Our laboratory customers hold samples at a set temperature and also cool or heat closed jackets on nearby apparatus. We need a refrigerated bath recirculating chiller for the bench that does both jobs.

1. A rack 140 x 140 mm must go in from above and stand in at least 110 mm of liquid. The bath holds at least 6 litres.
2. In a 20 °C room it holds any setpoint from -20 to 130 °C with a suitable liquid, and removes at least 400 W from a bath at 20 °C. It must run in rooms from 5 to 40 °C.
3. A full bath of water heats from 20 to 80 °C within 40 minutes.
4. Jacket hoses connect at the rear to two 1/4-18 NPT male ports. We need 0.3 bar with the loop shut and 10 L/min with it open. The samples must be stirred even when no loop is connected.
5. Liquids are water, water-glycol and silicone oil.
6. Low liquid or overheating must cut the heating without relying on software. After overheating, a person must reset it by hand.
7. Supply is 115 V, 60 Hz, from one 15 A socket, through a detachable cord with an IEC 60320 connector.
8. It is no more than 260 mm wide, 650 mm high and 550 mm deep over ports and caps, hoses and cords apart. Empty, it weighs under 30 kg, so that two people can lift it.
9. Users must be able to clear room dust from the cooling system every month without tools, and empty the bath where it stands through a 1/4-18 NPT male outlet.
10. We expect 3,000 a year at a middle price. The maker is a sheet-metal and refrigeration shop that also moulds plastics. Its deburring tumbler takes nothing longer than 300 mm, and it cannot emboss plastic film.

The designer's answer:

## What the bench and the socket allow

The width limit decides the layout. A 140 mm rack beside a 144 mm compressor is already 284 mm wide, against 260 allowed. Putting the plant behind the bath fails on depth: rack 140, cooling coil 138, compressor 144, condenser 50, fan 51 and a capped port 46 make 569 mm before walls and insulation, against 550.

So the plant goes underneath. The compressor's top is 203.5 mm above the bench and the insulation's underside 250. The deck is at 432, and a control head on its rear half ends at 588.

The socket sets the heater. Compressor and fan take 3.3 A and the pump 1.1 A. An 850 W heater adds 7.4 A, 11.8 A in all; 1,000 W would bring the total to 13.1 A, over the 12 A that the US electrical code allows one plug-in appliance on a 15 A circuit.

## Choices weighed

| Question | Chosen | Rejected, and why |
|---|---|---|
| Tank | Drawn in one piece | Folded and welded: seams in the corners to leak-test and wipe |
| Cooling surface | Tube coil in the liquid | Tube round the tank: touches the wall only along a line |
| Pump | Submerged, on a long shaft from above | Pump under the floor: needs a shaft seal, hot and cold, above live terminals |
| Control | Steady compressor, pulsed heater | Cycling the compressor: a capillary circuit must equalise before each restart |
| Keys | Rubber keys through a flat foil | Embossed foil: the shop can't make it |

Steady running costs electricity, because heater and compressor work against each other.

## A well in front, machinery behind

The tank is 168 x 342 x 150 mm inside. A perforated baffle leaves a well 170 mm long in front and keeps hands and samples off the heater. The head's chin overhangs the well, so 156 mm is open from above.

With liquid 25 mm below the deck, depth is 126 mm. Plan area 56,700 mm² x 126 mm gives 7.1 L; immersed parts take about 0.3 L, leaving 6.8 L.

Foam covers the tank: 27 to 29 mm at the sides, 18 to 20 mm at the ends and 30 mm below. Just under the deck it narrows to a collar about 12 mm thick.

## Moving the heat

The evaporator is 9.52 x 0.75 mm stainless tube in five turns of 64 mm radius. Its surface is π x 9.52 x 2,011 mm = 0.060 m². Liquid refrigerant enters at the bottom and gas leaves at the top, so the charge stays in the coil.

The condenser has 78 aluminium fins, 50 x 200 mm, on eight copper hairpins. A 172 mm fan draws room air through front louvres and fins, then over the compressor and out at the rear. I design the high side for 25 bar. Its most stressed copper wall is the drier's shell, 19 mm across and 0.8 mm thick: 2.5 MPa x 17.4 mm / (2 x 0.8 mm) = 27 MPa. Annealed copper is allowed about 34 MPa at 90 °C.

Discharge and suction lines each have a loop to take the compressor's shaking.

## Pumping without a seal

The impeller is 64 mm across and turns at 3,200 rpm. Tip speed is π x 0.064 x 53.3 = 10.7 m/s, and ½ρu² gives 0.57 bar before losses. A 50 mm impeller would have only 0.35 bar to lose from.

The shaft enters above the liquid. The motor's fan blows down and out through a slotted riser, 15 mm high, which also lifts the electronics off the hot plate. A notch in the casing throws a jet forward under the baffle, so the well is stirred with the ports capped.

The shaft hangs on the motor's bearings alone. Its PEEK bush floats with 1 mm clearance all round, so it throttles leakage without forcing alignment. I estimate the first critical speed at 110 Hz against 53 Hz running; this needs a test.

## Cutting the heat without software

A float switch is to hold a relay shut in the heater's circuit. At the float's lowest position its underside is still 9.7 mm above the heater coil. A capillary limiter with manual reset is in series. The limiter needs no controller to act. Nor may the relay need one: the float's contact is to feed its coil directly, with no chip between. The boards are still blanks in the model, so relay and circuit must be drawn before release.

## Pieces and how they are made

| Pieces | Material | Process at 3,000 a year, and what it asks |
|---|---|---|
| Tank | Stainless 304, 1.0 mm | Two draws with an anneal; 30 mm corners, holes pierced afterwards |
| Lid | Stainless 304, 1.0 mm | Shallow draw; round corners |
| Deck, head plate, risers | Stainless 304 | Laser, fold, weld, passivate; reliefs at corners |
| Base, front frame, end plates, shroud | Galvanised DX51D | Laser and fold; holes clear of bends |
| Side panels, chassis, cover | DC01 steel | Laser, fold, powder coat; masked earth seats |
| Rear panel | DC01 steel | Turret punch, powder coat |
| Front panel; bezel | ABS V0; PC-ABS V0 | Injection moulding; 3 mm walls and draft |
| Casing, impeller | PPS-GF40 | Injection moulding; open vanes, one pull |
| Coil, pipes, lines | Stainless 304; copper | Tube bending; straight ends for joints |
| Fins | Aluminium 3003-H14 | Stamping; drawn collars set the pitch |
| Shaft, posts, fittings; reducer | Stainless 304; brass CW617N | Turning from bar |
| Insulation | Rigid foam | Poured round the tank in a fixture; draft outside |
| Keymat; handle | EPDM; melamine | Compression moulding |
| Foil; lid seal and gasket | PET; silicone foam | Steel-rule die |

Most sheets too large for the tumbler are brushed as flat blanks. That is bench labour I accept.

## Bought in

Compressor with relay and overload, fan, drier, pump motor, heater, Pt1000 sensor, float switch, limiter, breaker, inlets, drain valve, bush, catches, feet and fasteners are bought.

## Order of assembly

1. Weld tank, deck, coil and drain; leak-test, passivate, then foam.
2. Build condenser, shroud and fan on the front frame; bolt them and the compressor to the base.
3. Lower the bath on, braze the circuit, evacuate and charge.
4. Fit the rear panel and sleeve the cold pipes.
5. Build pump, heater, sensors and electronics as one head. Four screws fix it to the deck.
6. Fit cover, side panels, pull-off front panel, drain valve, caps and lid. Test earthing, insulation and each safety device.

## Check against the brief

| Need | Verdict |
|---|---|
| 1. Rack, depth, volume | Met: 156 mm open from above and 168 mm wide for a 140 mm rack; 126 mm deep against 110; 6.8 L against 6 |
| 2. -20 to 130 °C | To be tested. The estimate at -25 °C leaves almost nothing spare, so the balance at -20 °C must be worked out: compressor capacity against heat leak and pump power |
| 2. 400 W at 20 °C | To be tested; estimate 520 W. Capillary length and charge are trimmed on the first unit |
| 2. Room 5 to 40 °C | To be tested; estimated high side 20 bar at 40 °C. The lowest bath temperature rises in a warm room |
| 3. 20 to 80 °C in 40 min | To be tested: 6.8 kg x 4.19 x 60 / 0.85 kW = 33.5 min before losses, with the compressor off |
| 4. Ports | Met: two 1/4-18 NPT male at the rear |
| 4. 0.3 bar, 10 L/min, stirring | To be tested; estimates 0.5 bar and 15 L/min |
| 5. Liquids | To be tested on seals and mouldings; wetted metal is stainless. Silicone oil swells silicone, so lid seal, gasket, and the slinger and capillary bung at the head plate need another material or proof that splashes don't harm them |
| 6. Heater cut-outs | Limiter met: in series with the heater, reset by hand. Float relay not shown until its circuit is drawn, then to be tested; both are tripped on every unit |
| 7. Supply | To be tested: 3.3 + 1.1 + 850 / 115 = 11.8 A with everything on, under the 12 A allowed. That leaves only 0.2 A, and the boards' own draw isn't in the sum, so the total must still be measured with everything on, a warm bath and a 40 °C room. The C14 inlet is rated 15 A. Starting the compressor with the heater on is to be tested |
| 8. Size | Met: 235 wide, 588 high, 502 deep over caps, against 260, 650 and 550 |
| 8. Mass | To be tested; estimate 27 kg |
| 9. Dust and draining | Met: the front panel pulls off four catches; the drain at the rear has a shut-off valve with a capped 1/4-18 NPT male outlet. With a cap alone, liquid would run as soon as the cap is off, and at up to 130 °C it burns. Thread sealant bonds the valve to its fitting, so that it doesn't unscrew with the cap. With the valve shut, the cap comes off and a hose goes on first; the liquid that then runs is still as hot as the bath. That hazard stays open: the valve needs a warning beside it, and the buyer must be asked how cool a bath has to be before draining |
| 10. Middle price | Not costed; bought parts, tooling and labour must be priced at 3,000 a year |

One more limit: the pump has a pressure stage only. It serves closed jackets and can't draw liquid back from an open vessel.

design.py (build123d, millimetres) builds the pieces and their assembly, and ends with product, the parts list, where each made piece names the folder of its shop programs. Its other words: bodies: what moves as one, the first standing still; joins: how the copies of a body hold; joints: a tree, each at 0 in the pose drawn; after: joints that move first; holds_by: the pair that keeps a setting, or hand, or load; loose: taken away before the rest moves; stops: copies that meet at the end of a range; cables: drawn only; order: each copy with the way it comes from, and how far; show: about six seconds of the product at work; comes_out: pulls right out; along: threaded on before the wire is fixed; yearly: how many are made in a year; spec: the ratings, loads, sizes and flows of such a product; harnesses: wires and cables with their ends, holds and runs, cut to length; fills: oil, gas, sand, potting or vacuum in a vessel, not drawn. Part 1 of 3:

FILE: design.py
"""Refrigerated bath circulator: 7 litres, 115 V, 850 W heater, R134a plant."""
from math import ceil, cos, radians, sin, sqrt, tan

from build123d import *


YEARLY = 3000
PANEL_T, FRAME_T, PLATE_T = 1.0, 1.2, 1.5  # sheet gauges; the inside bend radius is one thickness
EDGE_BREAK = 0.25  # on the cut edges of sheets that are too large to tumble
M3_CLEAR, M4_CLEAR, M5_CLEAR, GLAND_HOLE = 3.5, 4.8, 5.8, 16.2
M3_STANDOFF, M4_CLINCH, M6_CLINCH, TAP_DEPTH = 4.2, 5.4, 8.7, 10.5
WALL, RIB, DRAFT = 3.0, 2.5, 1.0  # mouldings
WALL_R, RIB_R, BOSS_R, SEAT_R = WALL / 2, RIB / 2, WALL / 4, 0.4  # their inside corners
BOSS_D, PILOT_D, TAPPING_CLEAR = 7.5, 2.8, 4.0  # for 3.5 mm thread-forming screws

# Cabinet: y = 0 is the seam behind the front panel
WIDTH, DEPTH, SKIRT_Z, CABINET_Z = 235, 393, 14.5, 419
FOOT_D, FOOT_H, FOOT_X, FOOT_INSET = 24, 16, 94, 38
FRAME_W, FLANGE, BASE_TAB_W = 226, 18, 164
REAR_Y, REAR_TOP = DEPTH - PANEL_T, 429.5
VENT, VENT_PITCH, VENT_COUNT, VENT_Z = (30, 5), (35, 9), (5, 15), 112
CABLE_X, CABLE_Z, FUSED_HOLE, FUSED_MOUTH = 76, 205, (27.5, 31.5), 5.5  # IEC 60320 C14 with fuse drawer, snap-in cut-out
DRAIN_Y, DRAIN_Z, DRAIN_SLOT, DRAIN_PLATE_SIZE = 330, 200, (35, 20), (50, 42)
DRAIN_SLOT_Z = DRAIN_Z + 5
BASE_RIM, TIE_SLOT, TIE_BAR, TIE_Y, FLOOR_TIE = 20, (7, 3), 4, (150, 232, 314), (45, 340)

# Front panel; pairs are (at the sides, in the middle)
FRONT_TOP, FRONT_BOW, TOP_BEVEL, LOW_BEVEL, TOP_LAND, LOW_LAND = 418, (34, 48), (409, 405), (39, 32), 25, 18
LOUVRES, LOUVRE_W, LOUVRE_H, LOUVRE_PITCH, LOUVRE_Z, LOUVRE_SAG = 10, 205, 14.7, 24, 276.5, 9
LOUVRE_BACK, CENTRE_RIB_DEPTH = 18, 13
BADGE, BADGE_X, BADGE_Z = (48, 18), -85, 387
CATCH_HOLE, BALL_SEAT, BALL_X, BALL_HOLES = 10.1, 12, 93, {30: 14, 385: 22}  # height: depth of the cored hole

# Deck, tank and lid
DECK_W, DECK_FRONT, DECK_Z, DECK_RIM = 231, -27, 432, 12.7
TANK_W, TANK_L, TANK_H, TANK_Y = 168, 342, 150, 195
TANK_R, FLOOR_R, MOUTH_R, TANK_FLANGE = 30, 10, 5, 12
FOAM_W, FOAM_L, FOAM_R, FOAM_FLOOR, FOAM_DROP = 228, 384, 55, 30, 14
TANK_Z = DECK_Z - FRAME_T
FLOOR_Z = TANK_Z - TANK_H
FOAM_Z = FLOOR_Z - PANEL_T - FOAM_FLOOR
LID_W, LID_L, LID_R, LID_Y, LID_SKIRT, SEAL_T, SEAL_W = 206, 200, 12, 93.5, 8.5, 8, 9
LID_Z = DECK_Z + SEAL_T + PANEL_T  # it lies on a foam strip
HANDLE_L, HANDLE_T, HANDLE_GAP = (132, 124), (16, 11.5), (92, 82)  # at the foot, at the top
HANDLE_H, HANDLE_CROWN, HANDLE_ROOM = 30.5, 2, 24
HANDLE_SCREWS, INSERT_D, INSERT_L, INSERT_TAP = 110, 8, 14, 12.5

# Refrigeration; tubes are (outside, wall) and slip into the next size
TUBE_14, TUBE_516, TUBE_38, CAPILLARY = (6.35, 0.75), (7.94, 0.75), (9.52, 0.75), (2.0, 0.45)
LAP, SOCKET, PIPE_R, LAGGING = 6, 8, 20, (22, 6.2)
FINS, FIN_T, FIN_PITCH, FIN_HOLE, ROWS, ROW_PITCH = 78, 0.15, 2, 8.2, 8, 25
EXPANDED_D = 8.24  # the hairpins are laced at their stock size, then expanded to this
CONDENSER_Y, CONDENSER_Z, CONDENSER_W, CONDENSER_H = 35, 140, 156, ROWS * ROW_PITCH
HAIRPIN_END, LINE_X, SHROUD_Y, SHROUD_LIP = 86, 104, 80, 78.5
FAN_D, FAN_BORE, FAN_L, FAN_HOLES, FAN_FLANGE = 172, 146, 51, 162, 4
COMPRESSOR, COMPRESSOR_Y, COMPRESSOR_FEET = (144, 185, 170), 232, (165, 101.6)
BASE_Z, MOUNT_H, MOUNT_SEAT, STRAP_T = FOOT_H + PLATE_T, 22, 13, 3
MOUNT_D, MOUNT_HOLE, MOUNT_SLEEVE_D, MOUNT_WASHER = 28, 19, 12, (6.4, 20, 1.5)
DISCHARGE_Y, SUCTION_Y, STUB_Z, LOOP_Z = 170, 280, 150, 85
BOX_Y, BOX_Z, TAB_PITCH, TAB_H = 340, 128, 10, 8  # the tabs hang under the start relay
FENCE, FENCE_Y, FENCE_Z, RELAY, HOOD_T = (54, 70), 328, 115, (50, 24, 20), 1.5
DRIER_Y, DRIER_L, CAPILLARY_COIL = 110, 90, (20, 3, 18.25)  # coils are (radius, pitch, turns)
EVAPORATOR_COIL, EVAPORATOR_Z, TAIL_X, TAIL_Z = (64, 12, 5), 305, 44, 145
COIL_STAY, COIL_STAY_ANGLE = (20, 16, 86), 50  # width, foot, height; to each side of the front
NPT_D, NPT_PITCH, NPT_L, NPT_TAPER_L = 13.7, 1.411, 15, 7  # 1/4-18 NPT: the crests rise 1 in 16 to the full diameter
NPT_NOSE_D = NPT_D - (NPT_TAPER_L - 1) / 16
NECK_D, NECK_L, HEX_AF, HEX_L, FITTING_BORE, RELIEF = 13, 16, 17, 8, 7.5, (11.4, 3)
REDUCER_COLLAR = (10, 3)
VALVE_AF, VALVE_L, VALVE_LEVER = 19, 30, (30, 8, 2)  # the drain's ball valve, up to its outlet's shoulder
VALVE_BALL, VALVE_STEM = (13, 21), (6, 13)  # (diameter, distance from the inlet), (diameter, top of its neck)

# Head: y from the pump's axis, z from the chassis' underside
PUMP_Y, GASKET_T, GASKET_SQUEEZE = 283, 1.5, 0.5
PLATE_W, PLATE_FRONT, PLATE_REAR, PLATE_SCREW_X, PLATE_SCREW_Y = 216, -89, 109, 101, (-75, 87)
BAFFLE_W, BAFFLE_H, BAFFLE_HOLE, BAFFLE_PITCH = 156, 135, 9, (19, 15)
JET_WINDOW, PIPE_SLOT, PIPE_SLOT_SHIFT = (30, 12), (13.8, 9.7), 4.55
RISER_W, RISER_FRONT, RISER_REAR, RISER_H = 160, -69, 107, 15
SLOT, SLOT_PITCH, SLOT_Y = (17.5, 3), 22.8, 23
PLATE_Z = DECK_Z + GASKET_T - GASKET_SQUEEZE + PLATE_T
HEAD_Z = PLATE_Z + RISER_H
HEAD_W, HEAD_H, ROOF_SLOPE, ROOF_R, EAVE_R = 165, 131.5, 8.5, 470, 3
SEAM, SEAM_GAP, SILL_H = [(-52.5, 3), (-82, 60), (-76, 145)], 0.6, 12.6
TABS, NOTCHES, TAB_Z = [(-35, -28), (20, 41), (95, 102)], [(-44, -26), (15, 43), (90, 104)], 11
CHASSIS_W, CHASSIS_FRONT, CHASSIS_REAR, BACK_LEAN = 158, -62, 122, 6.5
FACE_Y, FACE_Z, FACE_LEAN, SMILE_Z, CHIN_Y = -94.7, 104, 5.5, (52, 19), -71
CHIN_END, CHIN_T = CHASSIS_FRONT - 0.3, 2.4  # where the bezel's floor ends
FACE = Plane((0, FACE_Y, FACE_Z), (1, 0, 0), (0, -cos(radians(FACE_LEAN)), sin(radians(FACE_LEAN))))
CROWN_Z = HEAD_H + HEAD_W / 2 * tan(radians(ROOF_SLOPE)) - ROOF_R * (1 / cos(radians(ROOF_SLOPE)) - 1)
ROOF_PIN, ROOF_PIN_HOLE = Pos(0, -66, CROWN_Z - PANEL_T), 5
BULKHEAD = Plane((0, CHASSIS_FRONT, 0), FACE.x_dir, FACE.z_dir)
BACK = Plane((0, CHASSIS_REAR, 0), (1, 0, 0), (0, -cos(radians(BACK_LEAN)), -sin(radians(BACK_LEAN))))

# On the face, from the middle of the display
WINDOW, PANE, FOIL_T, FOIL_W, FOIL_TOP, FOIL_LOW = (64, 21), (72, 28, 1.5), 0.25, 154, (19.5, 26), (-55, -83.5)
POWER_KEY, UP_KEY, DOWN_KEY, SCROLL_KEY = (-62, 0), (55.5, 6.5), (55.5, -7), (55.5, -25.5)
LAMPS, MAT_T, KEY_PROUD, KEY_GAP, SWITCH_H = [(-45, 6), (-45, -6)], 1.3, 0.9, 0.3, 7.3
KEY_WEB, BOARD_T, DIGITS = (3, 0.85), 1.6, (50.3, 19, 8)
CONTROL_BOARD, CONTROL_HOLES, CONTROL_V = (148, 66), (138, 56), -14
CONTROL_DEPTH = WALL + MAT_T + KEY_GAP + SWITCH_H

# On the back wall
POWER_BOARD, POWER_HOLES, POWER_V, STANDOFF_H = (132, 78), (122, 68), 88, 10
LIMITER_U, INLET_U, BREAKER_U, GLAND_U, ROW_V = -11, -49, 22, 52, 26  # both cords hang outboard of the hot ports
INTAKE, INTAKE_V, INLET_TABS = (20, 3), 121, (18, 10)  # the air slots lie above the board's mains copper
INLET_HOLE, BREAKER_HOLE, PANEL_PART_L = (27.5, 20), (22, 30), 20  # IEC 60320 C14 snap-in cut-out

# Pump and immersed parts, from the pump's axis
POST_R, POST_D, POST_L = 48, 8, 136
MOTOR_D, MOTOR_H, MOTOR_FLANGE, MOTOR_SHAFT_D, MOTOR_SHAFT_L, PUMP_SQUARE = 76, 70, 3, 8, 40, 80
RUN_CAPACITOR, RUN_CAPACITOR_Z, RUN_CAPACITOR_ANGLE = (20, 38, 30), 45, -45  # on the motor's shell, between two of its screws
SHAFT_D, SHAFT_BORE_L, SET_SCREW_DROP, TENON_D, TENON_L, TENON_FLAT, STUB_L = 14, 21, 9, 8, 7.5, 3.2, 8
SHAFT_L, REAM_SHORT, SLINGER_D, SLINGER_T, MOTOR_VENTS = 127, 0.6, 22, 2, (22, 14)  # vents: circle radius, diameter
IMPELLER_D, IMPELLER_H, DISC_T, HUB_H, VANES = 64, 9.5, 2, 8, 6
CHAMBER_D, CHAMBER_H, EYE_D, OUTLET_W, NOZZLE = 70, 12, 26, 14, (5.5, 5)
BUSH_D, BUSH_L, BUSH_FLANGE, BUSH_FLOAT = 16, 8, (22, 1), 1
PIPE_RING, PIPE_RING_SEAT = (9.5, 1.5), (12, 4)  # bore and cord; diameter and depth
LEAD_IN_L, LEAD_IN_ANGLE = 1.5, 15  # on the pipe's end and the seat's mouth, ISO 3601-2
LEAD_IN_STEP = LEAD_IN_L * tan(radians(LEAD_IN_ANGLE))
PIPE_X, PIPE_Y, STAY_Y, PORT_Z = 22, -40, 65, PLATE_Z + RISER_H / 2
HEATER_COIL, HEATER_D, HEATER_DROP, LEG_X, LEG_TOP = (34, 7.5, 6), 6.5, 118, 40, 24
SENSOR_AT, FLOAT_AT, BULB_HOLE, BUSH_HOLE, BUNG_HOLE, STEM_HOLE = (-46, -22), (62, -35), (-58, 18), 10.3, 7, 13
FLOAT_STEM, FLOAT_H, FLOAT_TRAVEL, BULB_D, BULB_L, BULB_Z = 60, 18, 6, 6, 50, 345
EARTH_STUDS, TOOTHED_T, LUG_T = [(-66, 58), (66, 58)], 0.5, 0.8
CASING_Z = PLATE_Z - PLATE_T - POST_L - WALL
MOTOR_Z = HEAD_Z + FRAME_T
IMPELLER_Z = MOTOR_Z - MOTOR_SHAFT_L + SHAFT_BORE_L - SHAFT_L  # the motor's shaft bottoms in its socket
LEGS = [(x, HEATER_COIL[0]) for x in (-LEG_X, LEG_X)]
BUSHED = [*LEGS, SENSOR_AT, FLOAT_AT]
POSTS = [(POST_R, 0), (0, POST_R), (-POST_R, 0), (0, -POST_R)]
TAIL_Y = PUMP_Y + EVAPORATOR_COIL[0]
FLOOR_HOLES = [(-TAIL_X, TAIL_Y - TANK_Y), (TAIL_X, TAIL_Y - TANK_Y), (0, DRAIN_Y - TANK_Y)]
PIPE_HOLE = 9.6
ROW_Z = [CONDENSER_Z + (k - (ROWS - 1) / 2) * ROW_PITCH for k in range(ROWS)]
BACK_ROW_Y = CONDENSER_Y + ROW_PITCH / 2

UP, DOWN, LEFT, RIGHT, FORE, AFT = (0, 0, 1), (0, 0, -1), (-1, 0, 0), (1, 0, 0), (0, -1, 0), (0, 1, 0)
ABOVE, BELOW = (Align.CENTER, Align.CENTER, Align.MIN), (Align.CENTER, Align.CENTER, Align.MAX)
CUT, SIDES = Mode.SUBTRACT, (-1, 1)


def facing(way, x, y, z):
    """A place whose z axis points that way."""
    return Plane((x, y, z), x_dir=AFT if way[0] else RIGHT, z_dir=way).location


# Where the pieces stand
BASE, SIDE = Pos(0, DEPTH / 2, FOOT_H), Pos(-WIDTH / 2, DEPTH / 2, SKIRT_Z)
FRONT_FRAME, REAR_PANEL = Pos(0, PANEL_T, 0), Pos(0, REAR_Y, 0)
DECK, TANK, LID = Pos(0, 0, DECK_Z), Pos(0, TANK_Y, TANK_Z), Pos(0, LID_Y, LID_Z)
CONDENSER, SHROUD = Pos(0, CONDENSER_Y, CONDENSER_Z), Pos(0, SHROUD_Y + FRAME_T, CONDENSER_Z)
COMPRESSOR_AT = Pos(0, COMPRESSOR_Y, BASE_Z + MOUNT_SEAT)
FAN = facing(AFT, *SHROUD.position) * Rot(0, 0, 90)
PLATE, HEAD, MOTOR, CASING, IMPELLER = (Pos(0, PUMP_Y, z) for z in (PLATE_Z, HEAD_Z, MOTOR_Z, CASING_Z, IMPELLER_Z))
ON_FACE, ON_BACK = HEAD * FACE.location, HEAD * BACK.location
LIMITER, INLET, BREAKER, HEAD_GLAND = (ON_BACK * Pos(u, ROW_V) for u in (LIMITER_U, INLET_U, BREAKER_U, GLAND_U))
FLIP = Rot(180, 0, 0)
GLAND, COOLING_INLET, TERMINALS = HEAD_GLAND * FLIP, facing(FORE, CABLE_X, REAR_Y, CABLE_Z), facing(AFT, 0, FENCE_Y, FENCE_Z)
COIL_STAYS = [Pos(0, PUMP_Y, FLOOR_Z) * Rot(0, 0, s * COIL_STAY_ANGLE) * Pos(0, -EVAPORATOR_COIL[0] - TUBE_38[0] / 2) for s in SIDES]
INSERTS = [Pos(s * HANDLE_SCREWS / 2, 0) for s in SIDES]
DRAIN_FITTING_Y = REAR_Y - NECK_L - HEX_L / 2
FITTINGS = [*(facing(AFT, s * PIPE_X, PUMP_Y + RISER_REAR, PORT_Z) for s in (1, -1)), facing(AFT, 0, DRAIN_FITTING_Y, DRAIN_Z) * Rot(0, 0, 30)]
DRAIN_VALVE = facing(AFT, 0, DRAIN_FITTING_Y + NECK_L + HEX_L + 6, DRAIN_Z)
DRAIN_LEVER = Pos(0, DRAIN_VALVE.position.Y + VALVE_BALL[1], DRAIN_Z)
CAPS = [*(p * Pos(0, 0, NECK_L + HEX_L + 6) for p in FITTINGS[:2]), DRAIN_VALVE * Pos(0, 0, VALVE_L + 6)]
DRAIN_PLATE = facing(AFT, 0, REAR_Y, DRAIN_SLOT_Z)
BULB = Pos(-LEG_X, PUMP_Y + HEATER_COIL[0] - (HEATER_D + BULB_D) / 2, BULB_Z)
FEET = [Pos(s * FOOT_X, y, FOOT_H) for s in SIDES for y in (FOOT_INSET, DEPTH - FOOT_INSET)]
MOUNTS = [Pos(0, COMPRESSOR_Y, BASE_Z) * p for p in GridLocations(*COMPRESSOR_FEET, 2, 2)]
CATCHES = [facing(FORE, s * BALL_X, PANEL_T, z) for s in SIDES for z in BALL_HOLES]
DECK_STUDS = [facing(DOWN, s * 80, -9, TANK_Z) for s in SIDES]
EARTHS = [*(HEAD * Pos(p) for p in EARTH_STUDS), Pos(10, 368, FOOT_H)]
EARTH_SEATS = [stud * Pos(0, 0, t) for stud, t in zip(EARTHS, (FRAME_T, FRAME_T, PLATE_T))]
STANDOFFS = [ON_BACK * Pos(0, POWER_V) * p for p in GridLocations(*POWER_HOLES, 2, 2)]

# Seats of the screw heads
FRAME_SCREWS = [facing(way, s * 70, y, FOOT_H + 12) for way, y in ((FORE, PANEL_T), (AFT, REAR_Y)) for s in SIDES]
SIDE_SCREWS = [facing(way, s * 106, y, z) for way, y in ((FORE, 0), (AFT, DEPTH)) for s in SIDES for z in (70, 364)]
RIM_SCREWS = [facing(AFT, s * 70, REAR_Y + FRAME_T, DECK_Z - 8.5) for s in SIDES]
DRAIN_SCREWS = [DRAIN_PLATE * Pos(s * 18, 0, PLATE_T) for s in SIDES]
CONDENSER_SCREWS, SHROUD_SCREWS = (
    [facing(way, s * 90, y, CONDENSER_Z + k * 75) for s in SIDES for k in SIDES] for way, y in ((FORE, PANEL_T), (AFT, SHROUD_Y + FRAME_T))
)
FAN_SCREWS = [FAN * Pos(s * FAN_HOLES / 2, 0, FAN_FLANGE) for s in SIDES]
PLATE_SCREWS = [PLATE * Pos(s * PLATE_SCREW_X, y) for s in SIDES for y in PLATE_SCREW_Y]
COVER_SCREWS = [ON_BACK * Pos(s * 72, v, -PANEL_T) * FLIP for s in SIDES for v in (28, 112)]
BEZEL_SCREWS = [HEAD * BULKHEAD.location * Pos(s * 62, 20, -FRAME_T) * FLIP for s in SIDES]


# ---------------------------------------------------------------- features
def folded(plane, corners, t, width, radii=None):
    """A strip of sheet, centred on the plane, bent round outside corners that run anticlockwise."""
    with BuildPart() as strip:
        with BuildSketch(plane.offset(-width / 2)):
            with BuildLine():
                Polyline(corners)
                offset(amount=t, side=Side.LEFT)
            make_face()
        extrude(amount=width, dir=plane.z_dir)
        for corner, r in zip(corners[1:-1], radii or [2 * t] * len(corners)):
            for skin in (1, 0):
                fillet(strip.edges().sort_by_distance(plane.from_local_coords(corner))[skin], r - skin * t)
    return strip.part


def tray(width, length, rim, t):
    """A sheet under z = 0 with its rim turned down; the corners close to a weld gap."""
    with BuildPart() as pan:
        for plane, a, b in ((Plane.XZ, width / 2, length), (Plane.YZ, length / 2, width)):
            add(folded(plane, [(a, -rim), (a, 0), (-a, 0), (-a, -rim)], t, b - 4 * t))
            with BuildSketch(plane), Locations([(s * (a - t / 2), -rim / 2 - t) for s in SIDES]):
                Rectangle(t, rim - 2 * t)
            extrude(amount=b / 2 - t - 0.15, both=True)
    return pan.part


def pierce(place, seats, d):
    """Holes under the seats, in the piece that stands at place."""
    with Locations([place.inverse() * seat for seat in seats]):
        Cylinder(d / 2, 12, mode=CUT)


def broken(sheet, t, size):
    """The sheet with its cut edges broken, but for round holes and the ends of narrow slots and reliefs; size 0 leaves it as cut."""
    with BuildPart() as piece:
        add(sheet)
        if size:
            cut = piece.faces().filter_by(lambda f: 2 * f.area / f.outer_wire().length < 1.1 * t)
            skins = set((piece.faces() - cut).edges())
            chamfer(cut.edges().filter_by(lambda e: e in skins and e.length > 4 * t and not e.is_closed), size)
    return piece.part


def turned(*profile):
    """A round piece from its (radius, z) outline."""
    with BuildPart() as piece:
        with BuildSketch(Plane.XZ):
            Polygon(*profile, align=None)
        revolve(axis=Axis.Z)
    return piece.part


def ring(bore, d, h):
    return turned((bore / 2, 0), (d / 2, 0), (d / 2, h), (bore / 2, h))


def hexagon(flats, z, h):
    with BuildPart() as prism:
        with BuildSketch(Plane.XY.offset(z)):
            RegularPolygon(flats / 2, 6, major_radius=False)
        extrude(amount=h)
    return prism.part


def tabs(*places):
    """6.3 x 0.8 quick-connect tabs."""
    with Locations(places):
        Box(6.3, 0.8, TAB_H, align=ABOVE)


def bowed(half_width, sections, inset):
    """A body that swells from a side section (y, z) to a middle one and back."""
    with BuildPart() as body:
        for x, corners in ((-half_width, sections[0]), (0, sections[1]), (half_width, sections[0])):
            with BuildSketch(Plane.YZ.offset(x)):
                Polygon(*corners, align=None)
                if inset:
                    offset(amount=-inset, kind=Kind.INTERSECTION)
        loft()
    return body.part


def route(corners, radius):
    """A tube's centre line."""
    with BuildLine() as path:
        FilletPolyline(corners, radius=radius)
    return path.wire()


def coiled(lead_in, centre, coil, lead_out, radius):
    """A centre line that runs in level, winds up round a vertical axis at centre, and runs out level."""
    _, pitch, turns = coil
    start, axis = Vector(lead_in[-1]), Axis((*centre, 0), UP)
    heading = (start - Vector(lead_in[-2])).normalized()
    step = 15 if (start - axis.position).cross(heading).Z > 0 else -15
    count = round(24 * turns)
    points = [axis.position + (start - axis.position).rotate(Axis.Z, k * step) + (0, 0, pitch * k / 24) for k in range(count + 1)]
    with BuildLine() as path:
        FilletPolyline(lead_in, radius=radius) if len(lead_in) > 2 else Line(lead_in)
        Spline(points, tangents=[heading, heading.rotate(Axis.Z, count * step)], tangent_scalars=[1, 1])
        FilletPolyline([points[-1], *lead_out], radius=radius)
    return path.wire()


def make_tube(path, size):
    """A bent tube; its origin is the start of its centre line."""
    d, wall = size
    edges = [(edge, ceil(edge.length / 600)) for edge in path.translate(-(path @ 0)).order_edges()]
    path = Wire([edge.trim(k / count, (k + 1) / count) for edge, count in edges for k in range(count)])
    with BuildSketch() as section:
        Circle(d / 2)
        Circle(d / 2 - wall, mode=CUT)
    start, end = (Plane(path @ k, z_dir=path % k) * section.face() for k in (0, 1))
    skins = [face for rim in start.wires() for face in Shell.sweep(rim, path).faces()]
    return Solid(Shell([start, *skins, end]))


# ---------------------------------------------------------------- cabinet
def make_base(edge=EDGE_BREAK):
    x, y, h = FRAME_W / 2, DEPTH / 2 - PANEL_T - FRAME_T, BASE_RIM
    with BuildPart() as base:
        add(broken(folded(Plane.XZ, [(-x, h), (-x, 0), (x, 0), (x, h)], PLATE_T, 2 * y - 4 * PLATE_T), PLATE_T, edge))
        add(broken(folded(Plane.YZ, [(-y, h), (-y, 0), (y, 0), (y, h)], PLATE_T, BASE_TAB_W), PLATE_T, edge))
        with BuildSketch(Plane.YZ), Locations([(tie - DEPTH / 2, h - TIE_BAR - TIE_SLOT[1] / 2) for tie in TIE_Y]):  # for the fan lead's ties
            SlotOverall(*TIE_SLOT)
        extrude(amount=x, mode=CUT)
        with BuildSketch(), Locations((FLOOR_TIE[0], FLOOR_TIE[1] - DEPTH / 2)), GridLocations(0, TIE_BAR + TIE_SLOT[1], 1, 2):
            SlotOverall(*TIE_SLOT)
        extrude(amount=PLATE_T, mode=CUT)
        pierce(BASE, FEET, M6_CLINCH)
        pierce(BASE, MOUNTS, M6_CLINCH)
        pierce(BASE, FRAME_SCREWS, M4_CLINCH)
        pierce(BASE, EARTHS[2:], 4)
    return base.part


def make_side_panel(edge=EDGE_BREAK):
    y, h = DEPTH / 2, CABINET_Z - SKIRT_Z
    with BuildPart() as side:
        add(broken(folded(Plane.XY.offset(h / 2), [(FLANGE, y), (0, y), (0, -y), (FLANGE, -y)], PANEL_T, h - 4 * PANEL_T), PANEL_T, edge))
        add(broken(folded(Plane.XZ, [(10, h), (0, h), (0, 0), (10, 0)], PANEL_T, DEPTH - 8), PANEL_T, edge))  # hands lift by the lower return
        pierce(SIDE, SIDE_SCREWS, M4_CLEAR)
    return side.part


def make_front_frame(edge=EDGE_BREAK):
    with BuildPart() as frame:
        add(folded(Plane.YZ, [(FRAME_T, FOOT_H), (FRAME_T, TANK_Z), (-FLANGE, TANK_Z)], FRAME_T, FRAME_W))
        with BuildSketch(Plane.XZ), Locations((0, CONDENSER_Z)):
            RectangleRounded(CONDENSER_W, CONDENSER_H - 4, 4)
        extrude(amount=-FRAME_T, mode=CUT)
        pierce(FRONT_FRAME, FRAME_SCREWS + CONDENSER_SCREWS + DECK_STUDS, M4_CLEAR)
        pierce(FRONT_FRAME, SIDE_SCREWS, M4_CLINCH)
        pierce(FRONT_FRAME, CATCHES, CATCH_HOLE)
    return broken(frame.part, FRAME_T, edge)


def make_rear_panel():
    with BuildPart() as rear:
        with BuildSketch(Plane.XZ):
            with Locations((0, (FOOT_H + REAR_TOP) / 2)):
                Rectangle(FRAME_W, REAR_TOP - FOOT_H)
            with Locations((0, VENT_Z)), GridLocations(*VENT_PITCH, *VENT_COUNT):
                SlotOverall(*VENT, mode=CUT)
            with Locations((0, DRAIN_SLOT_Z)):  # the panel rises past the drain, in behind the deck's rim
                SlotOverall(*DRAIN_SLOT, rotation=90, mode=CUT)
            with Locations((CABLE_X, CABLE_Z)):
                Rectangle(*FUSED_HOLE, mode=CUT)
        extrude(amount=FRAME_T)
        pierce(REAR_PANEL, FRAME_SCREWS, M4_CLEAR)
        pierce(REAR_PANEL, SIDE_SCREWS + RIM_SCREWS + DRAIN_SCREWS, M4_CLINCH)
    return broken(rear.part, FRAME_T, EDGE_BREAK)


def make_drain_plate():  # shuts the slot and holds the drain's hexagon against the spanner
    with BuildPart() as plate:
        with BuildSketch():
            RectangleRounded(*DRAIN_PLATE_SIZE, 4)
            with Locations((0, DRAIN_SLOT_Z - DRAIN_Z)):
                RegularPolygon(HEX_AF / 2 + 0.2, 6, major_radius=False, rotation=30, mode=CUT)
        extrude(amount=PLATE_T)
        pierce(DRAIN_PLATE, DRAIN_SCREWS, M5_CLEAR)
    return plate.part


def front_body(inset=0.0):
    """The front panel's outside, or with an inset the room behind it."""
    slope, past = tan(radians(DRAFT)), 10
    sections = [
        [(past, FRONT_TOP + past * slope), (-TOP_LAND, FRONT_TOP - TOP_LAND * slope), (-bow, top), (-bow, low),
         (-LOW_LAND, SKIRT_Z + LOW_LAND * slope), (past, SKIRT_Z - past * slope)]
        for bow, top, low in zip(FRONT_BOW, TOP_BEVEL, LOW_BEVEL)
    ]
    with BuildPart() as body:
        with BuildSketch(Plane.XZ):
            Rectangle(WIDTH - 2 * inset, 3 * FRONT_TOP)
        extrude(amount=60, taper=DRAFT)
        add(bowed(WIDTH / 2 + 1, sections, inset), mode=Mode.INTERSECT)
        fillet(body.edges().filter_by(lambda e: e.center().Y < -1), WALL_R if inset else 2)
    return body.part


def louvres(grow=0.0):
    """The ten air slots, or grown by a wall the ducts round them; the lowest follows the bevel."""
    x, low = LOUVRE_W / 2 + grow, -LOUVRE_H / 2 - grow
    with BuildPart() as slots:
        for k in range(LOUVRES):
            with BuildSketch(Plane.XZ.offset(LOUVRE_BACK).shift_origin((0, -LOUVRE_BACK, LOUVRE_Z - k * LOUVRE_PITCH))):
                with BuildLine():
                    Polyline((x, low), (x, -low), (-x, -low), (-x, low))
                    Line((-x, low), (x, low)) if k < LOUVRES - 1 else ThreePointArc((-x, low), (0, low - LOUVRE_SAG), (x, low))
                make_face()
                if grow:
                    fillet(vertices(), grow)
            extrude(amount=35, taper=-DRAFT)
    return slots.part


def make_front_panel():
    with BuildPart() as room:
        add(front_body(WALL))
        add(louvres(RIB), mode=CUT)
        fillet(room.edges(Select.NEW), RIB_R)
        with Locations([facing(FORE, s * BALL_X, -BALL_SEAT, z) for s in SIDES for z in BALL_HOLES]):
            Cone(4, 4.3, 30, align=ABOVE, mode=CUT)
        fillet(room.edges(Select.NEW), BOSS_R)
    with BuildPart() as air:
        add(louvres())
        with BuildSketch(Plane.XZ.offset(LOUVRE_BACK)):
            Rectangle(RIB, 2 * FRONT_TOP)
        extrude(amount=CENTRE_RIB_DEPTH, taper=DRAFT, mode=CUT)
    with BuildPart() as panel:
        add(front_body())
        add([room.part, air.part], mode=CUT)
        for z, depth in BALL_HOLES.items():
            with Locations([facing(FORE, s * BALL_X, -BALL_SEAT, z) for s in SIDES]):
                Cone(1.65, 1.45, depth, align=ABOVE, mode=CUT)
    return panel.part


def make_badge():
    """A blank self-adhesive plate that follows the bow."""
    with BuildPart() as badge:
        with BuildSketch(Plane.XZ.offset(TOP_LAND)):
            RectangleRounded(*BADGE, 4)
        extrude(amount=30)
        with Locations((-BADGE_X, -1, -BADGE_Z)):
            add(front_body(), mode=Mode.INTERSECT)
        with Locations((-BADGE_X, 0, -BADGE_Z)):
            add(front_body(), mode=CUT)
    return badge.part


# ---------------------------------------------------------------- bath
def tank_outline(grow):
    return RectangleRounded(TANK_W + 2 * grow, TANK_L + 2 * grow, TANK_R + grow)


def make_deck(edge=EDGE_BREAK):
    rear = REAR_Y + FRAME_T
    with BuildPart() as deck:
        with Locations((0, (DECK_FRONT + rear) / 2)):
            add(tray(DECK_W, rear - DECK_FRONT, DECK_RIM, FRAME_T))
        with BuildSketch(), Locations((0, TANK_Y)):
            tank_outline(MOUTH_R)
        extrude(amount=-FRAME_T, mode=CUT)
        pierce(DECK, PLATE_SCREWS, M4_CLINCH)
        pierce(DECK, RIM_SCREWS, M4_CLEAR)
    return broken(deck.part, FRAME_T, edge)


def bowl(grow, flange):
    """All that lies above the tank's inside, or grown by the sheet above its outside."""
    with BuildPart() as form:
        with BuildSketch(Plane.XY.offset(-grow)):
            tank_outline(grow)
        extrude(amount=-TANK_H)
        fillet(form.edges().group_by(Axis.Z)[0], FLOOR_R + grow)
        with BuildSketch(Plane.XY.offset(-grow)):
            tank_outline(flange)
        extrude(amount=20)
        underside = form.faces().filter_by(Plane.XY).sort_by(Axis.Z)[1]
        fillet(underside.inner_wires()[0].edges(), MOUTH_R - grow)
    return form.part


def make_tank():
    with BuildPart() as tank:
        add(bowl(PANEL_T, TANK_FLANGE))
        add(bowl(0, TANK_FLANGE + 1), mode=CUT)
        with Locations([(x, y, -TANK_H) for x, y in FLOOR_HOLES]):
            Hole(PIPE_HOLE / 2)
    return tank.part


def make_insulation():  # foamed round the welded tank, up to its flange
    floor = TANK_H + PANEL_T
    with BuildPart() as foam:
        with BuildSketch(Plane.XY.offset(-FOAM_DROP)):
            RectangleRounded(FOAM_W, FOAM_L, FOAM_R)
        extrude(amount=floor + FOAM_FLOOR - FOAM_DROP, dir=DOWN, taper=DRAFT)
        with BuildSketch(Plane.XY.offset(-FOAM_DROP)):
            tank_outline(TANK_FLANGE + 1)
        extrude(amount=FOAM_DROP - PANEL_T, taper=2 * DRAFT)
        add(bowl(PANEL_T, TANK_FLANGE), mode=CUT)
        with Locations([(x, y, -floor) for x, y in FLOOR_HOLES]):
            Hole(PIPE_HOLE / 2)
    return foam.part


def make_coil_stay():  # tacked to each turn of the evaporator and welded to the floor
    width, foot, height = COIL_STAY
    return folded(Plane.YZ, [(-foot, 0), (0, 0), (0, height)], PLATE_T, width)


def lid_outline(inset, mode=Mode.ADD):
    RectangleRounded(LID_W - 2 * inset, LID_L - 2 * inset, max(LID_R - inset, 2), mode=mode)


def lid_form(inset, depth):
    with BuildPart() as form:
        with BuildSketch(Plane.XY.offset(-inset)):
            lid_outline(inset)
        extrude(amount=-depth)
        fillet(form.edges().group_by(Axis.Z)[-1], 3 * PANEL_T - inset)
    return form.part


def make_lid():
    with BuildPart() as lid:
        add(lid_form(0, LID_SKIRT))
        add(lid_form(PANEL_T, LID_SKIRT), mode=CUT)
        with GridLocations(HANDLE_SCREWS, 0, 2, 1):
            Hole(M5_CLEAR / 2)
    return lid.part


def make_lid_seal():
    with BuildPart() as seal:
        with BuildSketch():
            lid_outline(3 * PANEL_T)
            lid_outline(3 * PANEL_T + SEAL_W, CUT)
            split(bisect_by=Plane.XZ.offset(LID_R + SEAL_W - LID_L / 2))  # open toward the head, where the bath runs on
        extrude(amount=SEAL_T)
    return seal.part


def handle_wedge():
    (thick, thin), h = (v / 2 for v in HANDLE_T), HANDLE_H + HANDLE_CROWN + 1
    with BuildPart() as wedge:
        with BuildSketch(Plane.YZ):
            Polygon((-thick, 0), (thick, 0), (thin, h), (-thin, h), align=None)
        extrude(amount=HANDLE_L[0], both=True)
    return wedge.part


def handle_body():
    (foot, top), h = (v / 2 for v in HANDLE_L), HANDLE_H + HANDLE_CROWN
    with BuildPart() as body:
        with BuildSketch(Plane.XZ):
            with BuildLine():
                Polyline((-top, HANDLE_H), (-foot, 0), (foot, 0), (top, HANDLE_H))
                ThreePointArc((top, HANDLE_H), (0, h), (-top, HANDLE_H))
            make_face()
        extrude(amount=HANDLE_T[0], both=True)
        add(handle_wedge(), mode=Mode.INTERSECT)
        fillet(body.edges().filter_by(lambda e: e.center().Z > 1), 1.5)
        with BuildSketch(Plane.XZ) as gap:
            wide, narrow = (v / 2 for v in HANDLE_GAP)
            Polygon((-wide, 0), (wide, 0), (narrow, HANDLE_ROOM), (-narrow, HANDLE_ROOM), align=None)
            fillet(gap.vertices().group_by(Axis.Y)[-1], 6)
        extrude(amount=HANDLE_T[0], both=True, mode=CUT)
    return body.part


def make_handle():
    with BuildPart() as handle:
        add(handle_body())
        with Locations(INSERTS):
            Cylinder(INSERT_D / 2, INSERT_L, align=ABOVE, mode=CUT)
    return handle.part


def npt_end(shoulder):
    """A 1/4-18 NPT male end, from its shoulder up."""
    tip, nose = shoulder + NPT_L, NPT_NOSE_D / 2
    return turned((0, shoulder), (RELIEF[0] / 2, shoulder), (RELIEF[0] / 2, shoulder + RELIEF[1]), (NPT_D / 2, shoulder + RELIEF[1]),
                  (NPT_D / 2, tip - NPT_TAPER_L), (nose, tip - 1), (nose - 1, tip), (0, tip))


def make_fitting():  # socket weld to 1/4-18 NPT male
    with BuildPart() as fitting:
        Cylinder(NECK_D / 2, NECK_L, align=ABOVE)
        add(hexagon(HEX_AF, NECK_L, HEX_L))
        add(npt_end(NECK_L + HEX_L))
        Hole(FITTING_BORE / 2)
        Cylinder(PIPE_HOLE / 2, SOCKET, align=ABOVE, mode=CUT)
    return fitting.part


# ---------------------------------------------------------------- refrigeration
def u_turn(leg):
    r = ROW_PITCH / 2
    with BuildLine() as path:
        Line((0, 0), (leg, 0))
        ThreePointArc((leg, 0), (leg + r, r), (leg, 2 * r))
        Line((leg, 2 * r), (0, 2 * r))
    return path.wire()


LINE_END, COIL_TOP = HAIRPIN_END - LAP, EVAPORATOR_Z + EVAPORATOR_COIL[1] * EVAPORATOR_COIL[2]
HAIRPIN, RETURN_BEND = u_turn(2 * HAIRPIN_END - 4), u_turn(12)
DISCHARGE = route([(LINE_END, DISCHARGE_Y, STUB_Z), (LINE_X, DISCHARGE_Y, STUB_Z), (LINE_X, DISCHARGE_Y, LOOP_Z), (LINE_X, DRIER_Y, LOOP_Z),
                   (LINE_X, DRIER_Y, ROW_Z[-1]), (LINE_X, BACK_ROW_Y, ROW_Z[-1]), (LINE_END, BACK_ROW_Y, ROW_Z[-1])], ROW_PITCH / 2)
LIQUID = route([(LINE_END, BACK_ROW_Y, ROW_Z[0]), (LINE_X, BACK_ROW_Y, ROW_Z[0]), (LINE_X, DRIER_Y + SOCKET, ROW_Z[0])], ROW_PITCH / 2)
THROTTLE = coiled([(LINE_X, DRIER_Y + DRIER_L - SOCKET, ROW_Z[0]), (LINE_X, TAIL_Y - CAPILLARY_COIL[0], ROW_Z[0])],
                  (LINE_X - CAPILLARY_COIL[0], TAIL_Y - CAPILLARY_COIL[0]), CAPILLARY_COIL,
                  [(TAIL_X, TAIL_Y, ROW_Z[0] + CAPILLARY_COIL[1] * CAPILLARY_COIL[2]), (TAIL_X, TAIL_Y, TAIL_Z + 2 * SOCKET)], PIPE_R)
# fed at the bottom and drawn from the top, so that the liquid charge stays in the coil
EVAPORATOR = coiled([(TAIL_X, TAIL_Y, TAIL_Z), (TAIL_X, TAIL_Y, EVAPORATOR_Z), (0, TAIL_Y, EVAPORATOR_Z)], (0, PUMP_Y), EVAPORATOR_COIL,
                    [(-TAIL_X, TAIL_Y, COIL_TOP), (-TAIL_X, TAIL_Y, TAIL_Z)], 24)
SUCTION_LOOP = [(-LINE_X, SUCTION_Y, LOOP_Z), (-LINE_X, TAIL_Y, LOOP_Z), (-TAIL_X, TAIL_Y, LOOP_Z)]
SUCTION = route([(LAP - LINE_END, SUCTION_Y, STUB_Z), (-LINE_X, SUCTION_Y, STUB_Z), *SUCTION_LOOP, (-TAIL_X, TAIL_Y, TAIL_Z + SOCKET)], 16)
SLEEVE = route([(-LINE_X, SUCTION_Y, LOOP_Z + 25), *SUCTION_LOOP, (-TAIL_X, TAIL_Y, TAIL_Z)], 16)
DRAIN, DRAIN_SLEEVE = (route([(0, DRAIN_Y, z), (0, DRAIN_Y, DRAIN_Z), (0, DRAIN_FITTING_Y + lap, DRAIN_Z)], PIPE_R) for z, lap in ((FLOOR_Z, SOCKET), (FOAM_Z, 0)))
PUMP_PIPE = route([(0, PUMP_Y + PIPE_Y, CASING_Z + CHAMBER_H), (0, PUMP_Y + PIPE_Y, PORT_Z), (0, FITTINGS[0].position.Y + SOCKET, PORT_Z)], PIPE_R)


def make_pump_pipe():
    """The lower end is tapered, so that the O-ring rides up onto it uncut."""
    r, tube = TUBE_38[0] / 2, make_tube(PUMP_PIPE, TUBE_38)
    with BuildPart() as pipe:
        add(tube)
        with BuildSketch(Plane.XZ):
            Polygon((r - LEAD_IN_STEP, 0), (r + LEAD_IN_STEP, 0), (r + LEAD_IN_STEP, 2 * LEAD_IN_L), align=None)
        revolve(axis=Axis.Z, mode=CUT)
    return pipe.part


def make_hairpin():
    """As expanded by pressure into fins and end plates; the clamped mouths and the bend keep their size."""
    (d, wall), length = TUBE_516, 2 * LINE_END - 1
    bore = sqrt(EXPANDED_D ** 2 - 4 * wall * (d - wall))
    blank = make_tube(HAIRPIN, TUBE_516)
    with BuildPart() as hairpin:
        add(blank)
        with Locations([facing(RIGHT, HAIRPIN_END, y, 0) for y in (0, ROW_PITCH)]):
            Cylinder(EXPANDED_D / 2, length)
            Cylinder(bore / 2, length, mode=CUT)
    return hairpin.part


def make_fin_stack():
    length = (FINS - 1) * FIN_PITCH + FIN_T
    with BuildPart() as stack:
        with Locations([(0, 0, k * FIN_PITCH) for k in range(FINS)]):
            Box(2 * ROW_PITCH, CONDENSER_H, FIN_T, align=ABOVE)
        with GridLocations(ROW_PITCH, ROW_PITCH, 2, ROWS):
            Cylinder(FIN_HOLE / 2 + FIN_T, length, align=ABOVE)
            Hole(FIN_HOLE / 2)
    return stack.part


def make_end_plate():
    x, front, rear = CONDENSER_W / 2, PANEL_T + FRAME_T - CONDENSER_Y, SHROUD_Y - CONDENSER_Y
    with BuildPart() as plate:
        add(folded(Plane.XY, [(x + FLANGE + 1, rear), (x, rear), (x, front), (x + FLANGE + 1, front)], FRAME_T, CONDENSER_H))
        with Locations(Plane.YZ), GridLocations(ROW_PITCH, ROW_PITCH, 2, ROWS):
            Hole(EXPANDED_D / 2)
        pierce(CONDENSER, CONDENSER_SCREWS + SHROUD_SCREWS, M4_CLINCH)
    return plate.part


def make_shroud():
    z = CONDENSER_H / 2 + FRAME_T + 0.5
    with BuildPart() as shroud:
        add(folded(Plane.YZ, [(-SHROUD_LIP, -z), (0, -z), (0, z), (-SHROUD_LIP, z)], FRAME_T, CONDENSER_W - 1))
        with BuildSketch(Plane.XZ):
            Rectangle(CONDENSER_W + 2 * FLANGE, 2 * z - 4 * FRAME_T)
        extrude(amount=FRAME_T)
        pierce(SHROUD, [FAN], FAN_BORE)
        pierce(SHROUD, FAN_SCREWS, M4_CLINCH)
        pierce(SHROUD, SHROUD_SCREWS, M4_CLEAR)
    return shroud.part


def make_reducer():
    bore, r, (d, h) = CAPILLARY[0] / 2 + 0.05, TUBE_516[0] / 2, REDUCER_COLLAR
    return turned((bore, -h), (d / 2, -h), (d / 2, 0), (r, 0), (r, SOCKET - 0.5), (r - 0.5, SOCKET), (bore, SOCKET))


# ---------------------------------------------------------------- head
def plate_outline():
    front = PLATE_FRONT + 2 * PLATE_T
    with Locations((0, (front + PLATE_REAR) / 2)):
        RectangleRounded(PLATE_W, PLATE_REAR - front, 6)


def make_head_plate():
    across, down = BAFFLE_PITCH
    with BuildPart() as plate:
        with BuildSketch():
            plate_outline()
            Circle(MOTOR_SHAFT_D / 2 + 1, mode=CUT)
            for places, d in ((POSTS, 4.3), (BUSHED, BUSH_HOLE), ([BULB_HOLE], BUNG_HOLE)):
                with Locations(places):
                    Circle(d / 2, mode=CUT)
            with Locations([(s * PIPE_X, PIPE_Y + PIPE_SLOT_SHIFT) for s in SIDES]):  # the pipes' bends are seal welded in
                SlotOverall(*PIPE_SLOT, rotation=90, mode=CUT)
        extrude(amount=-PLATE_T)
        add(folded(Plane.YZ, [(PLATE_FRONT + 10, 0), (PLATE_FRONT, 0), (PLATE_FRONT, -BAFFLE_H)], PLATE_T, BAFFLE_W))
        with BuildSketch(Plane.XZ.offset(-PLATE_FRONT)):  # the baffle keeps hands and samples off the heater
            with Locations((0, -12)):
                SlotOverall(26, 2.5)
            for row in range(7):
                with Locations([(s * 47, -21 - row * down) for s in SIDES]), GridLocations(across, 0, 3 - row % 2, 1):
                    Circle(BAFFLE_HOLE / 2)
            with Locations((PIPE_X, -BAFFLE_H)):
                RectangleRounded(JET_WINDOW[0], 2 * JET_WINDOW[1], 6)
        extrude(amount=-PLATE_T, mode=CUT)
        pierce(PLATE, PLATE_SCREWS, M4_CLEAR)
    return plate.part


def make_gasket():
    with BuildPart() as gasket:
        with BuildSketch():
            plate_outline()
        extrude(amount=GASKET_T)
        with BuildSketch(), Locations((0, TANK_Y - PUMP_Y)):
            tank_outline(MOUTH_R)
        extrude(amount=GASKET_T, mode=CUT)
        with BuildSketch(), Locations([(s * PLATE_W / 2, y) for s in SIDES for y in PLATE_SCREW_Y]):  # the screws clamp through stop washers
            SlotCenterToCenter(PLATE_W - 2 * PLATE_SCREW_X, 11)
        extrude(amount=GASKET_T, mode=CUT)
    return gasket.part


def riser_angle(side, end, far_end):
    """Half of the vented frame that lifts the head off the hot plate: one side and one end."""
    x = side * RISER_W / 2
    with BuildPart() as angle:
        add(folded(Plane.XY.offset(RISER_H / 2), [(x, far_end), (x, end), (side * FRAME_T - x, end)], FRAME_T, RISER_H))
        with BuildSketch(Plane.YZ):
            for z, count in ((6.8, 7), (11.6, 5)):
                with Locations((SLOT_Y, z)), GridLocations(SLOT_PITCH, 0, count, 1):
                    Rectangle(*SLOT)
        extrude(amount=x, mode=CUT)
    return angle.part


def make_front_riser(edge=EDGE_BREAK):
    with BuildPart() as riser:
        add(riser_angle(-1, RISER_FRONT, RISER_REAR))
        with BuildSketch(Plane.XZ), Locations((0, 9)), GridLocations(SLOT_PITCH, 0, 6, 1):
            Rectangle(*SLOT)
        extrude(amount=-RISER_FRONT, mode=CUT)
    return broken(riser.part, FRAME_T, edge)


def make_rear_riser(edge=EDGE_BREAK):
    with BuildPart() as riser:
        add(riser_angle(1, RISER_REAR, RISER_FRONT))
        with BuildSketch(Plane.XZ), Locations([(s * PIPE_X, RISER_H) for s in SIDES]):  # the pipes drop in from above
            SlotCenterToCenter(RISER_H, 10, rotation=90)
        extrude(amount=-RISER_REAR, mode=CUT)
    return broken(riser.part, FRAME_T, edge)


def make_pipe_stay():  # takes a knock on the ports off the thin riser
    with BuildPart() as stay:
        Box(2 * PIPE_X + 24, RISER_H / 2, PLATE_T, align=(Align.CENTER, Align.MIN, Align.MIN))
        with Locations([(s * PIPE_X, RISER_H / 2) for s in SIDES]):
            Hole(PIPE_HOLE / 2)
    return stay.part


def roof(low, inset=0.0):
    """The head's front view: its corners from right to left, and their radii."""
    x, rise = HEAD_W / 2 - inset, tan(radians(ROOF_SLOPE))
    ridge = HEAD_H + HEAD_W / 2 * rise - inset / cos(radians(ROOF_SLOPE))
    eave = max(EAVE_R - inset, 2)
    return [(x, low), (x, ridge - x * rise), (0, ridge), (-x, ridge - x * rise), (-x, low)], [eave, ROOF_R - inset, eave]


def head_prism(*stations, floor=None):
    """The head's front view, lofted between two (y, inset) stations; floor gives its lower edge at each y."""
    with BuildPart() as prism:
        for y, inset in stations:
            corners, radii = roof(floor(y) if floor else inset, inset)
            with BuildSketch(Plane.XZ.offset(-y)):
                with BuildLine():
                    FilletPolyline(corners, radius=radii)
                    Line(corners[-1], corners[0])
                make_face()
        loft(ruled=True)
    return prism.part


def behind_seam(gap=0.0, reach=200):
    """All that lies behind the bezel's seam."""
    seam = [(y + gap, z) for y, z in SEAM]
    with BuildPart() as room:
        with BuildSketch(Plane.YZ):
            Polygon((seam[0][0], -reach), (reach, -reach), (reach, reach), (seam[-1][0], reach), *seam[::-1], align=None)
        extrude(amount=reach, both=True)
    return room.part


def make_chassis(edge=EDGE_BREAK):
    x, top, lip = HEAD_W / 2, BACK.from_local_coords((0, 145)), BULKHEAD.from_local_coords((0, 28))
    with BuildPart() as sills:
        add(folded(Plane.XZ, [(-x, SILL_H), (-x, 0), (x, 0), (x, SILL_H)], FRAME_T, 2 * (CHASSIS_REAR - 3)))
        add(behind_seam(), mode=Mode.INTERSECT)
        for a, b in NOTCHES:
            with Locations((0, (a + b) / 2, TAB_Z)):
                Box(HEAD_W, b - a, 5, align=ABOVE, mode=CUT)
    with BuildPart() as chassis:
        add(folded(Plane.YZ, [(lip.Y, lip.Z), (CHASSIS_FRONT, 0), (CHASSIS_REAR, 0), (top.Y, top.Z)], FRAME_T, CHASSIS_W))
        add(sills.part)
        with BuildSketch(BACK):
            with BuildLine():
                ThreePointArc((-x, HEAD_H - 1), (0, HEAD_H + 6), (x, HEAD_H - 1))
                Polyline((x, HEAD_H - 1), (x, 150), (-x, 150), (-x, HEAD_H - 1))
            make_face()
            with Locations((0, INTAKE_V)), GridLocations(7, 0, 15, 1):
                SlotOverall(*INTAKE, rotation=90)
            for u, size in ((INLET_U, INLET_HOLE), (BREAKER_U, BREAKER_HOLE)):
                with Locations((u, ROW_V)):
                    Rectangle(*size)
        extrude(amount=FRAME_T, mode=CUT)
        with BuildSketch():
            Circle(MOTOR_VENTS[0] + MOTOR_VENTS[1] / 2 + 1)  # the motor's air leaves through the riser and keeps vapour out
            for places, d in ((POSTS, 4.3), (BUSHED, STEM_HOLE), ([BULB_HOLE], BUNG_HOLE), (EARTH_STUDS[:1], 4), (EARTH_STUDS[1:], M4_CLEAR)):
                with Locations(places):
                    Circle(d / 2)
        extrude(amount=FRAME_T, mode=CUT)
        for seats, d in (([LIMITER], BUSH_HOLE), ([HEAD_GLAND], GLAND_HOLE), (STANDOFFS, M3_STANDOFF), (COVER_SCREWS, M4_CLINCH), (BEZEL_SCREWS, TAPPING_CLEAR)):
            pierce(HEAD, seats, d)
    return broken(chassis.part, FRAME_T, edge)

def make_cover(edge=EDGE_BREAK):
    x, (corners, radii) = HEAD_W / 2, roof(SILL_H + SEAM_GAP)
    across = Plane(BACK.from_local_coords((0, 71)), RIGHT, BACK.y_dir)
    with BuildPart() as hood:
        add(folded(Plane.XZ, corners, PANEL_T, 3 * CHASSIS_REAR, radii))
        add(behind_seam(SEAM_GAP), mode=Mode.INTERSECT)
        split(bisect_by=BACK.offset(PANEL_T))
        for a, b in TABS:
            with Locations([(s * (x - PANEL_T / 2), (a + b) / 2, TAB_Z) for s in SIDES]):
                Box(PANEL_T, b - a, 5, align=ABOVE)
    with BuildPart() as cover:
        add(broken(hood.part, PANEL_T, edge))
        for s in SIDES:  # screw flanges
            add(broken(folded(across, [(s * x, -5), (s * x, PANEL_T), (s * (x - 17), PANEL_T)][::s], PANEL_T, 106), PANEL_T, edge))
        pierce(HEAD, COVER_SCREWS, M4_CLEAR)
    return cover.part


def bezel_body(inset=0.0, floor=None):
    """The bezel's outside, or with an inset the room in it."""
    face_y = lambda z: FACE_Y + (z - FACE_Z) * tan(radians(FACE_LEAN))
    sections = [[(face_y(150), 150), (face_y(z), z), (2 * CHIN_Y - face_y(z), -z), (0, -z), (0, 150)] for z in SMILE_Z]
    slope, seam = tan(radians(0.75)), SEAM[0][0]
    with BuildPart() as body:
        add(head_prism((seam + 10, inset - 10 * slope), (seam - 60, inset + 60 * slope), floor=floor))
        add(bowed(HEAD_W / 2 + 0.5, sections, inset), mode=Mode.INTERSECT)
        if not inset:
            front = body.faces().filter_by(lambda f: f.normal_at().Y < -0.3)
            fillet(front.edges().filter_by(lambda e: e.center().Z > SMILE_Z[1] + 1), 2)
    return body.part


def key_outlines(grow=0.0):
    for place, d in ((POWER_KEY, 14), (SCROLL_KEY, 11)):
        with Locations(place):
            Circle(d / 2 + grow)
    with Locations(Location(UP_KEY, 0), Location(DOWN_KEY, 180)):
        with Locations((0, 0.5)):
            Circle(4.5 + grow)
            Rectangle(9 + 2 * grow, 5.5 + grow, align=(Align.CENTER, Align.MAX))


def foil_outline(grow=0.0):
    x, top, low = FOIL_W / 2 + grow, [v + grow for v in FOIL_TOP], [v - grow for v in FOIL_LOW]
    with BuildSketch() as outline:
        with BuildLine():
            ThreePointArc((x, top[0]), (0, top[1]), (-x, top[0]))
            Line((-x, top[0]), (-x, low[0]))
            ThreePointArc((-x, low[0]), (0, low[1]), (x, low[0]))
            Line((x, low[0]), (x, top[0]))
        make_face()
    return outline.sketch


def bezel_moulding():
    bosses = [FACE.location * Pos(0, CONTROL_V, -CONTROL_DEPTH) * p for p in GridLocations(*CONTROL_HOLES, 2, 2)]
    feet = [HEAD.inverse() * seat * Pos(0, 0, -FRAME_T) * FLIP for seat in BEZEL_SCREWS]
    with BuildPart() as room:
        add(bezel_body(WALL, floor=lambda y: CHIN_T + (CHIN_END - y) * tan(radians(FACE_LEAN + DRAFT))))
        fillet(room.edges().filter_by(lambda e: e.center().Y < CHIN_END or e.center().Z < WALL), WALL_R)
        with Locations(bosses + feet):
            Cone(BOSS_D / 2 - 0.25, BOSS_D / 2 + 0.05, 30, align=ABOVE, mode=CUT)
        fillet(room.edges(Select.NEW), BOSS_R)
    with BuildPart() as well:  # the chassis is the floor behind the chin
        add(bezel_body(WALL, floor=lambda y: -1))
        split(bisect_by=Plane.XZ.offset(-CHIN_END), keep=Keep.BOTTOM)
        split(bisect_by=Plane.XY.offset(2 * WALL), keep=Keep.BOTTOM)
    with BuildPart() as lip:  # carries the cover's front edge
        taper = head_prism((SEAM[1][0] - 2, PANEL_T + 0.1), (SEAM[0][0] + 15, PANEL_T + 0.65))
        add(taper.rotate(Axis((0, SEAM[2][0], HEAD_H), RIGHT), -FACE_LEAN))
        add(behind_seam(-1), mode=Mode.INTERSECT)
        add(behind_seam(5), mode=CUT)
        split(bisect_by=Plane.XY.offset(SILL_H + 1))
    with BuildPart() as bezel:
        add(bezel_body())
        add(behind_seam(), mode=CUT)
        add(lip.part)
        add(room.part, mode=CUT)
        add(well.part, mode=CUT)
        with BuildSketch(FACE.offset(-8)), Locations((0, 33.5)):  # a tongue for the roof's pin
            Rectangle(16, RIB + 0.3)
        extrude(amount=24, dir=-FACE.z_dir, taper=DRAFT / 2)
        with BuildSketch(FACE.offset(-FOIL_T)):
            add(foil_outline(0.2))
        extrude(amount=1, mode=CUT)
        with BuildSketch(FACE):
            RectangleRounded(PANE[0] + 0.6, PANE[1] + 0.6, 1)
        extrude(amount=-FOIL_T - PANE[2], mode=CUT)
        with BuildSketch(FACE):
            Rectangle(*WINDOW)
            key_outlines(0.5)
            with Locations(LAMPS):
                Circle(2)
        extrude(amount=-WALL - 0.1, mode=CUT)
        for places, depth in ((bosses, 8.6), (feet, 23)):
            with Locations(places):
                Cone(PILOT_D / 2, PILOT_D / 2 - depth / 100, depth, align=ABOVE, mode=CUT)
    return bezel.part
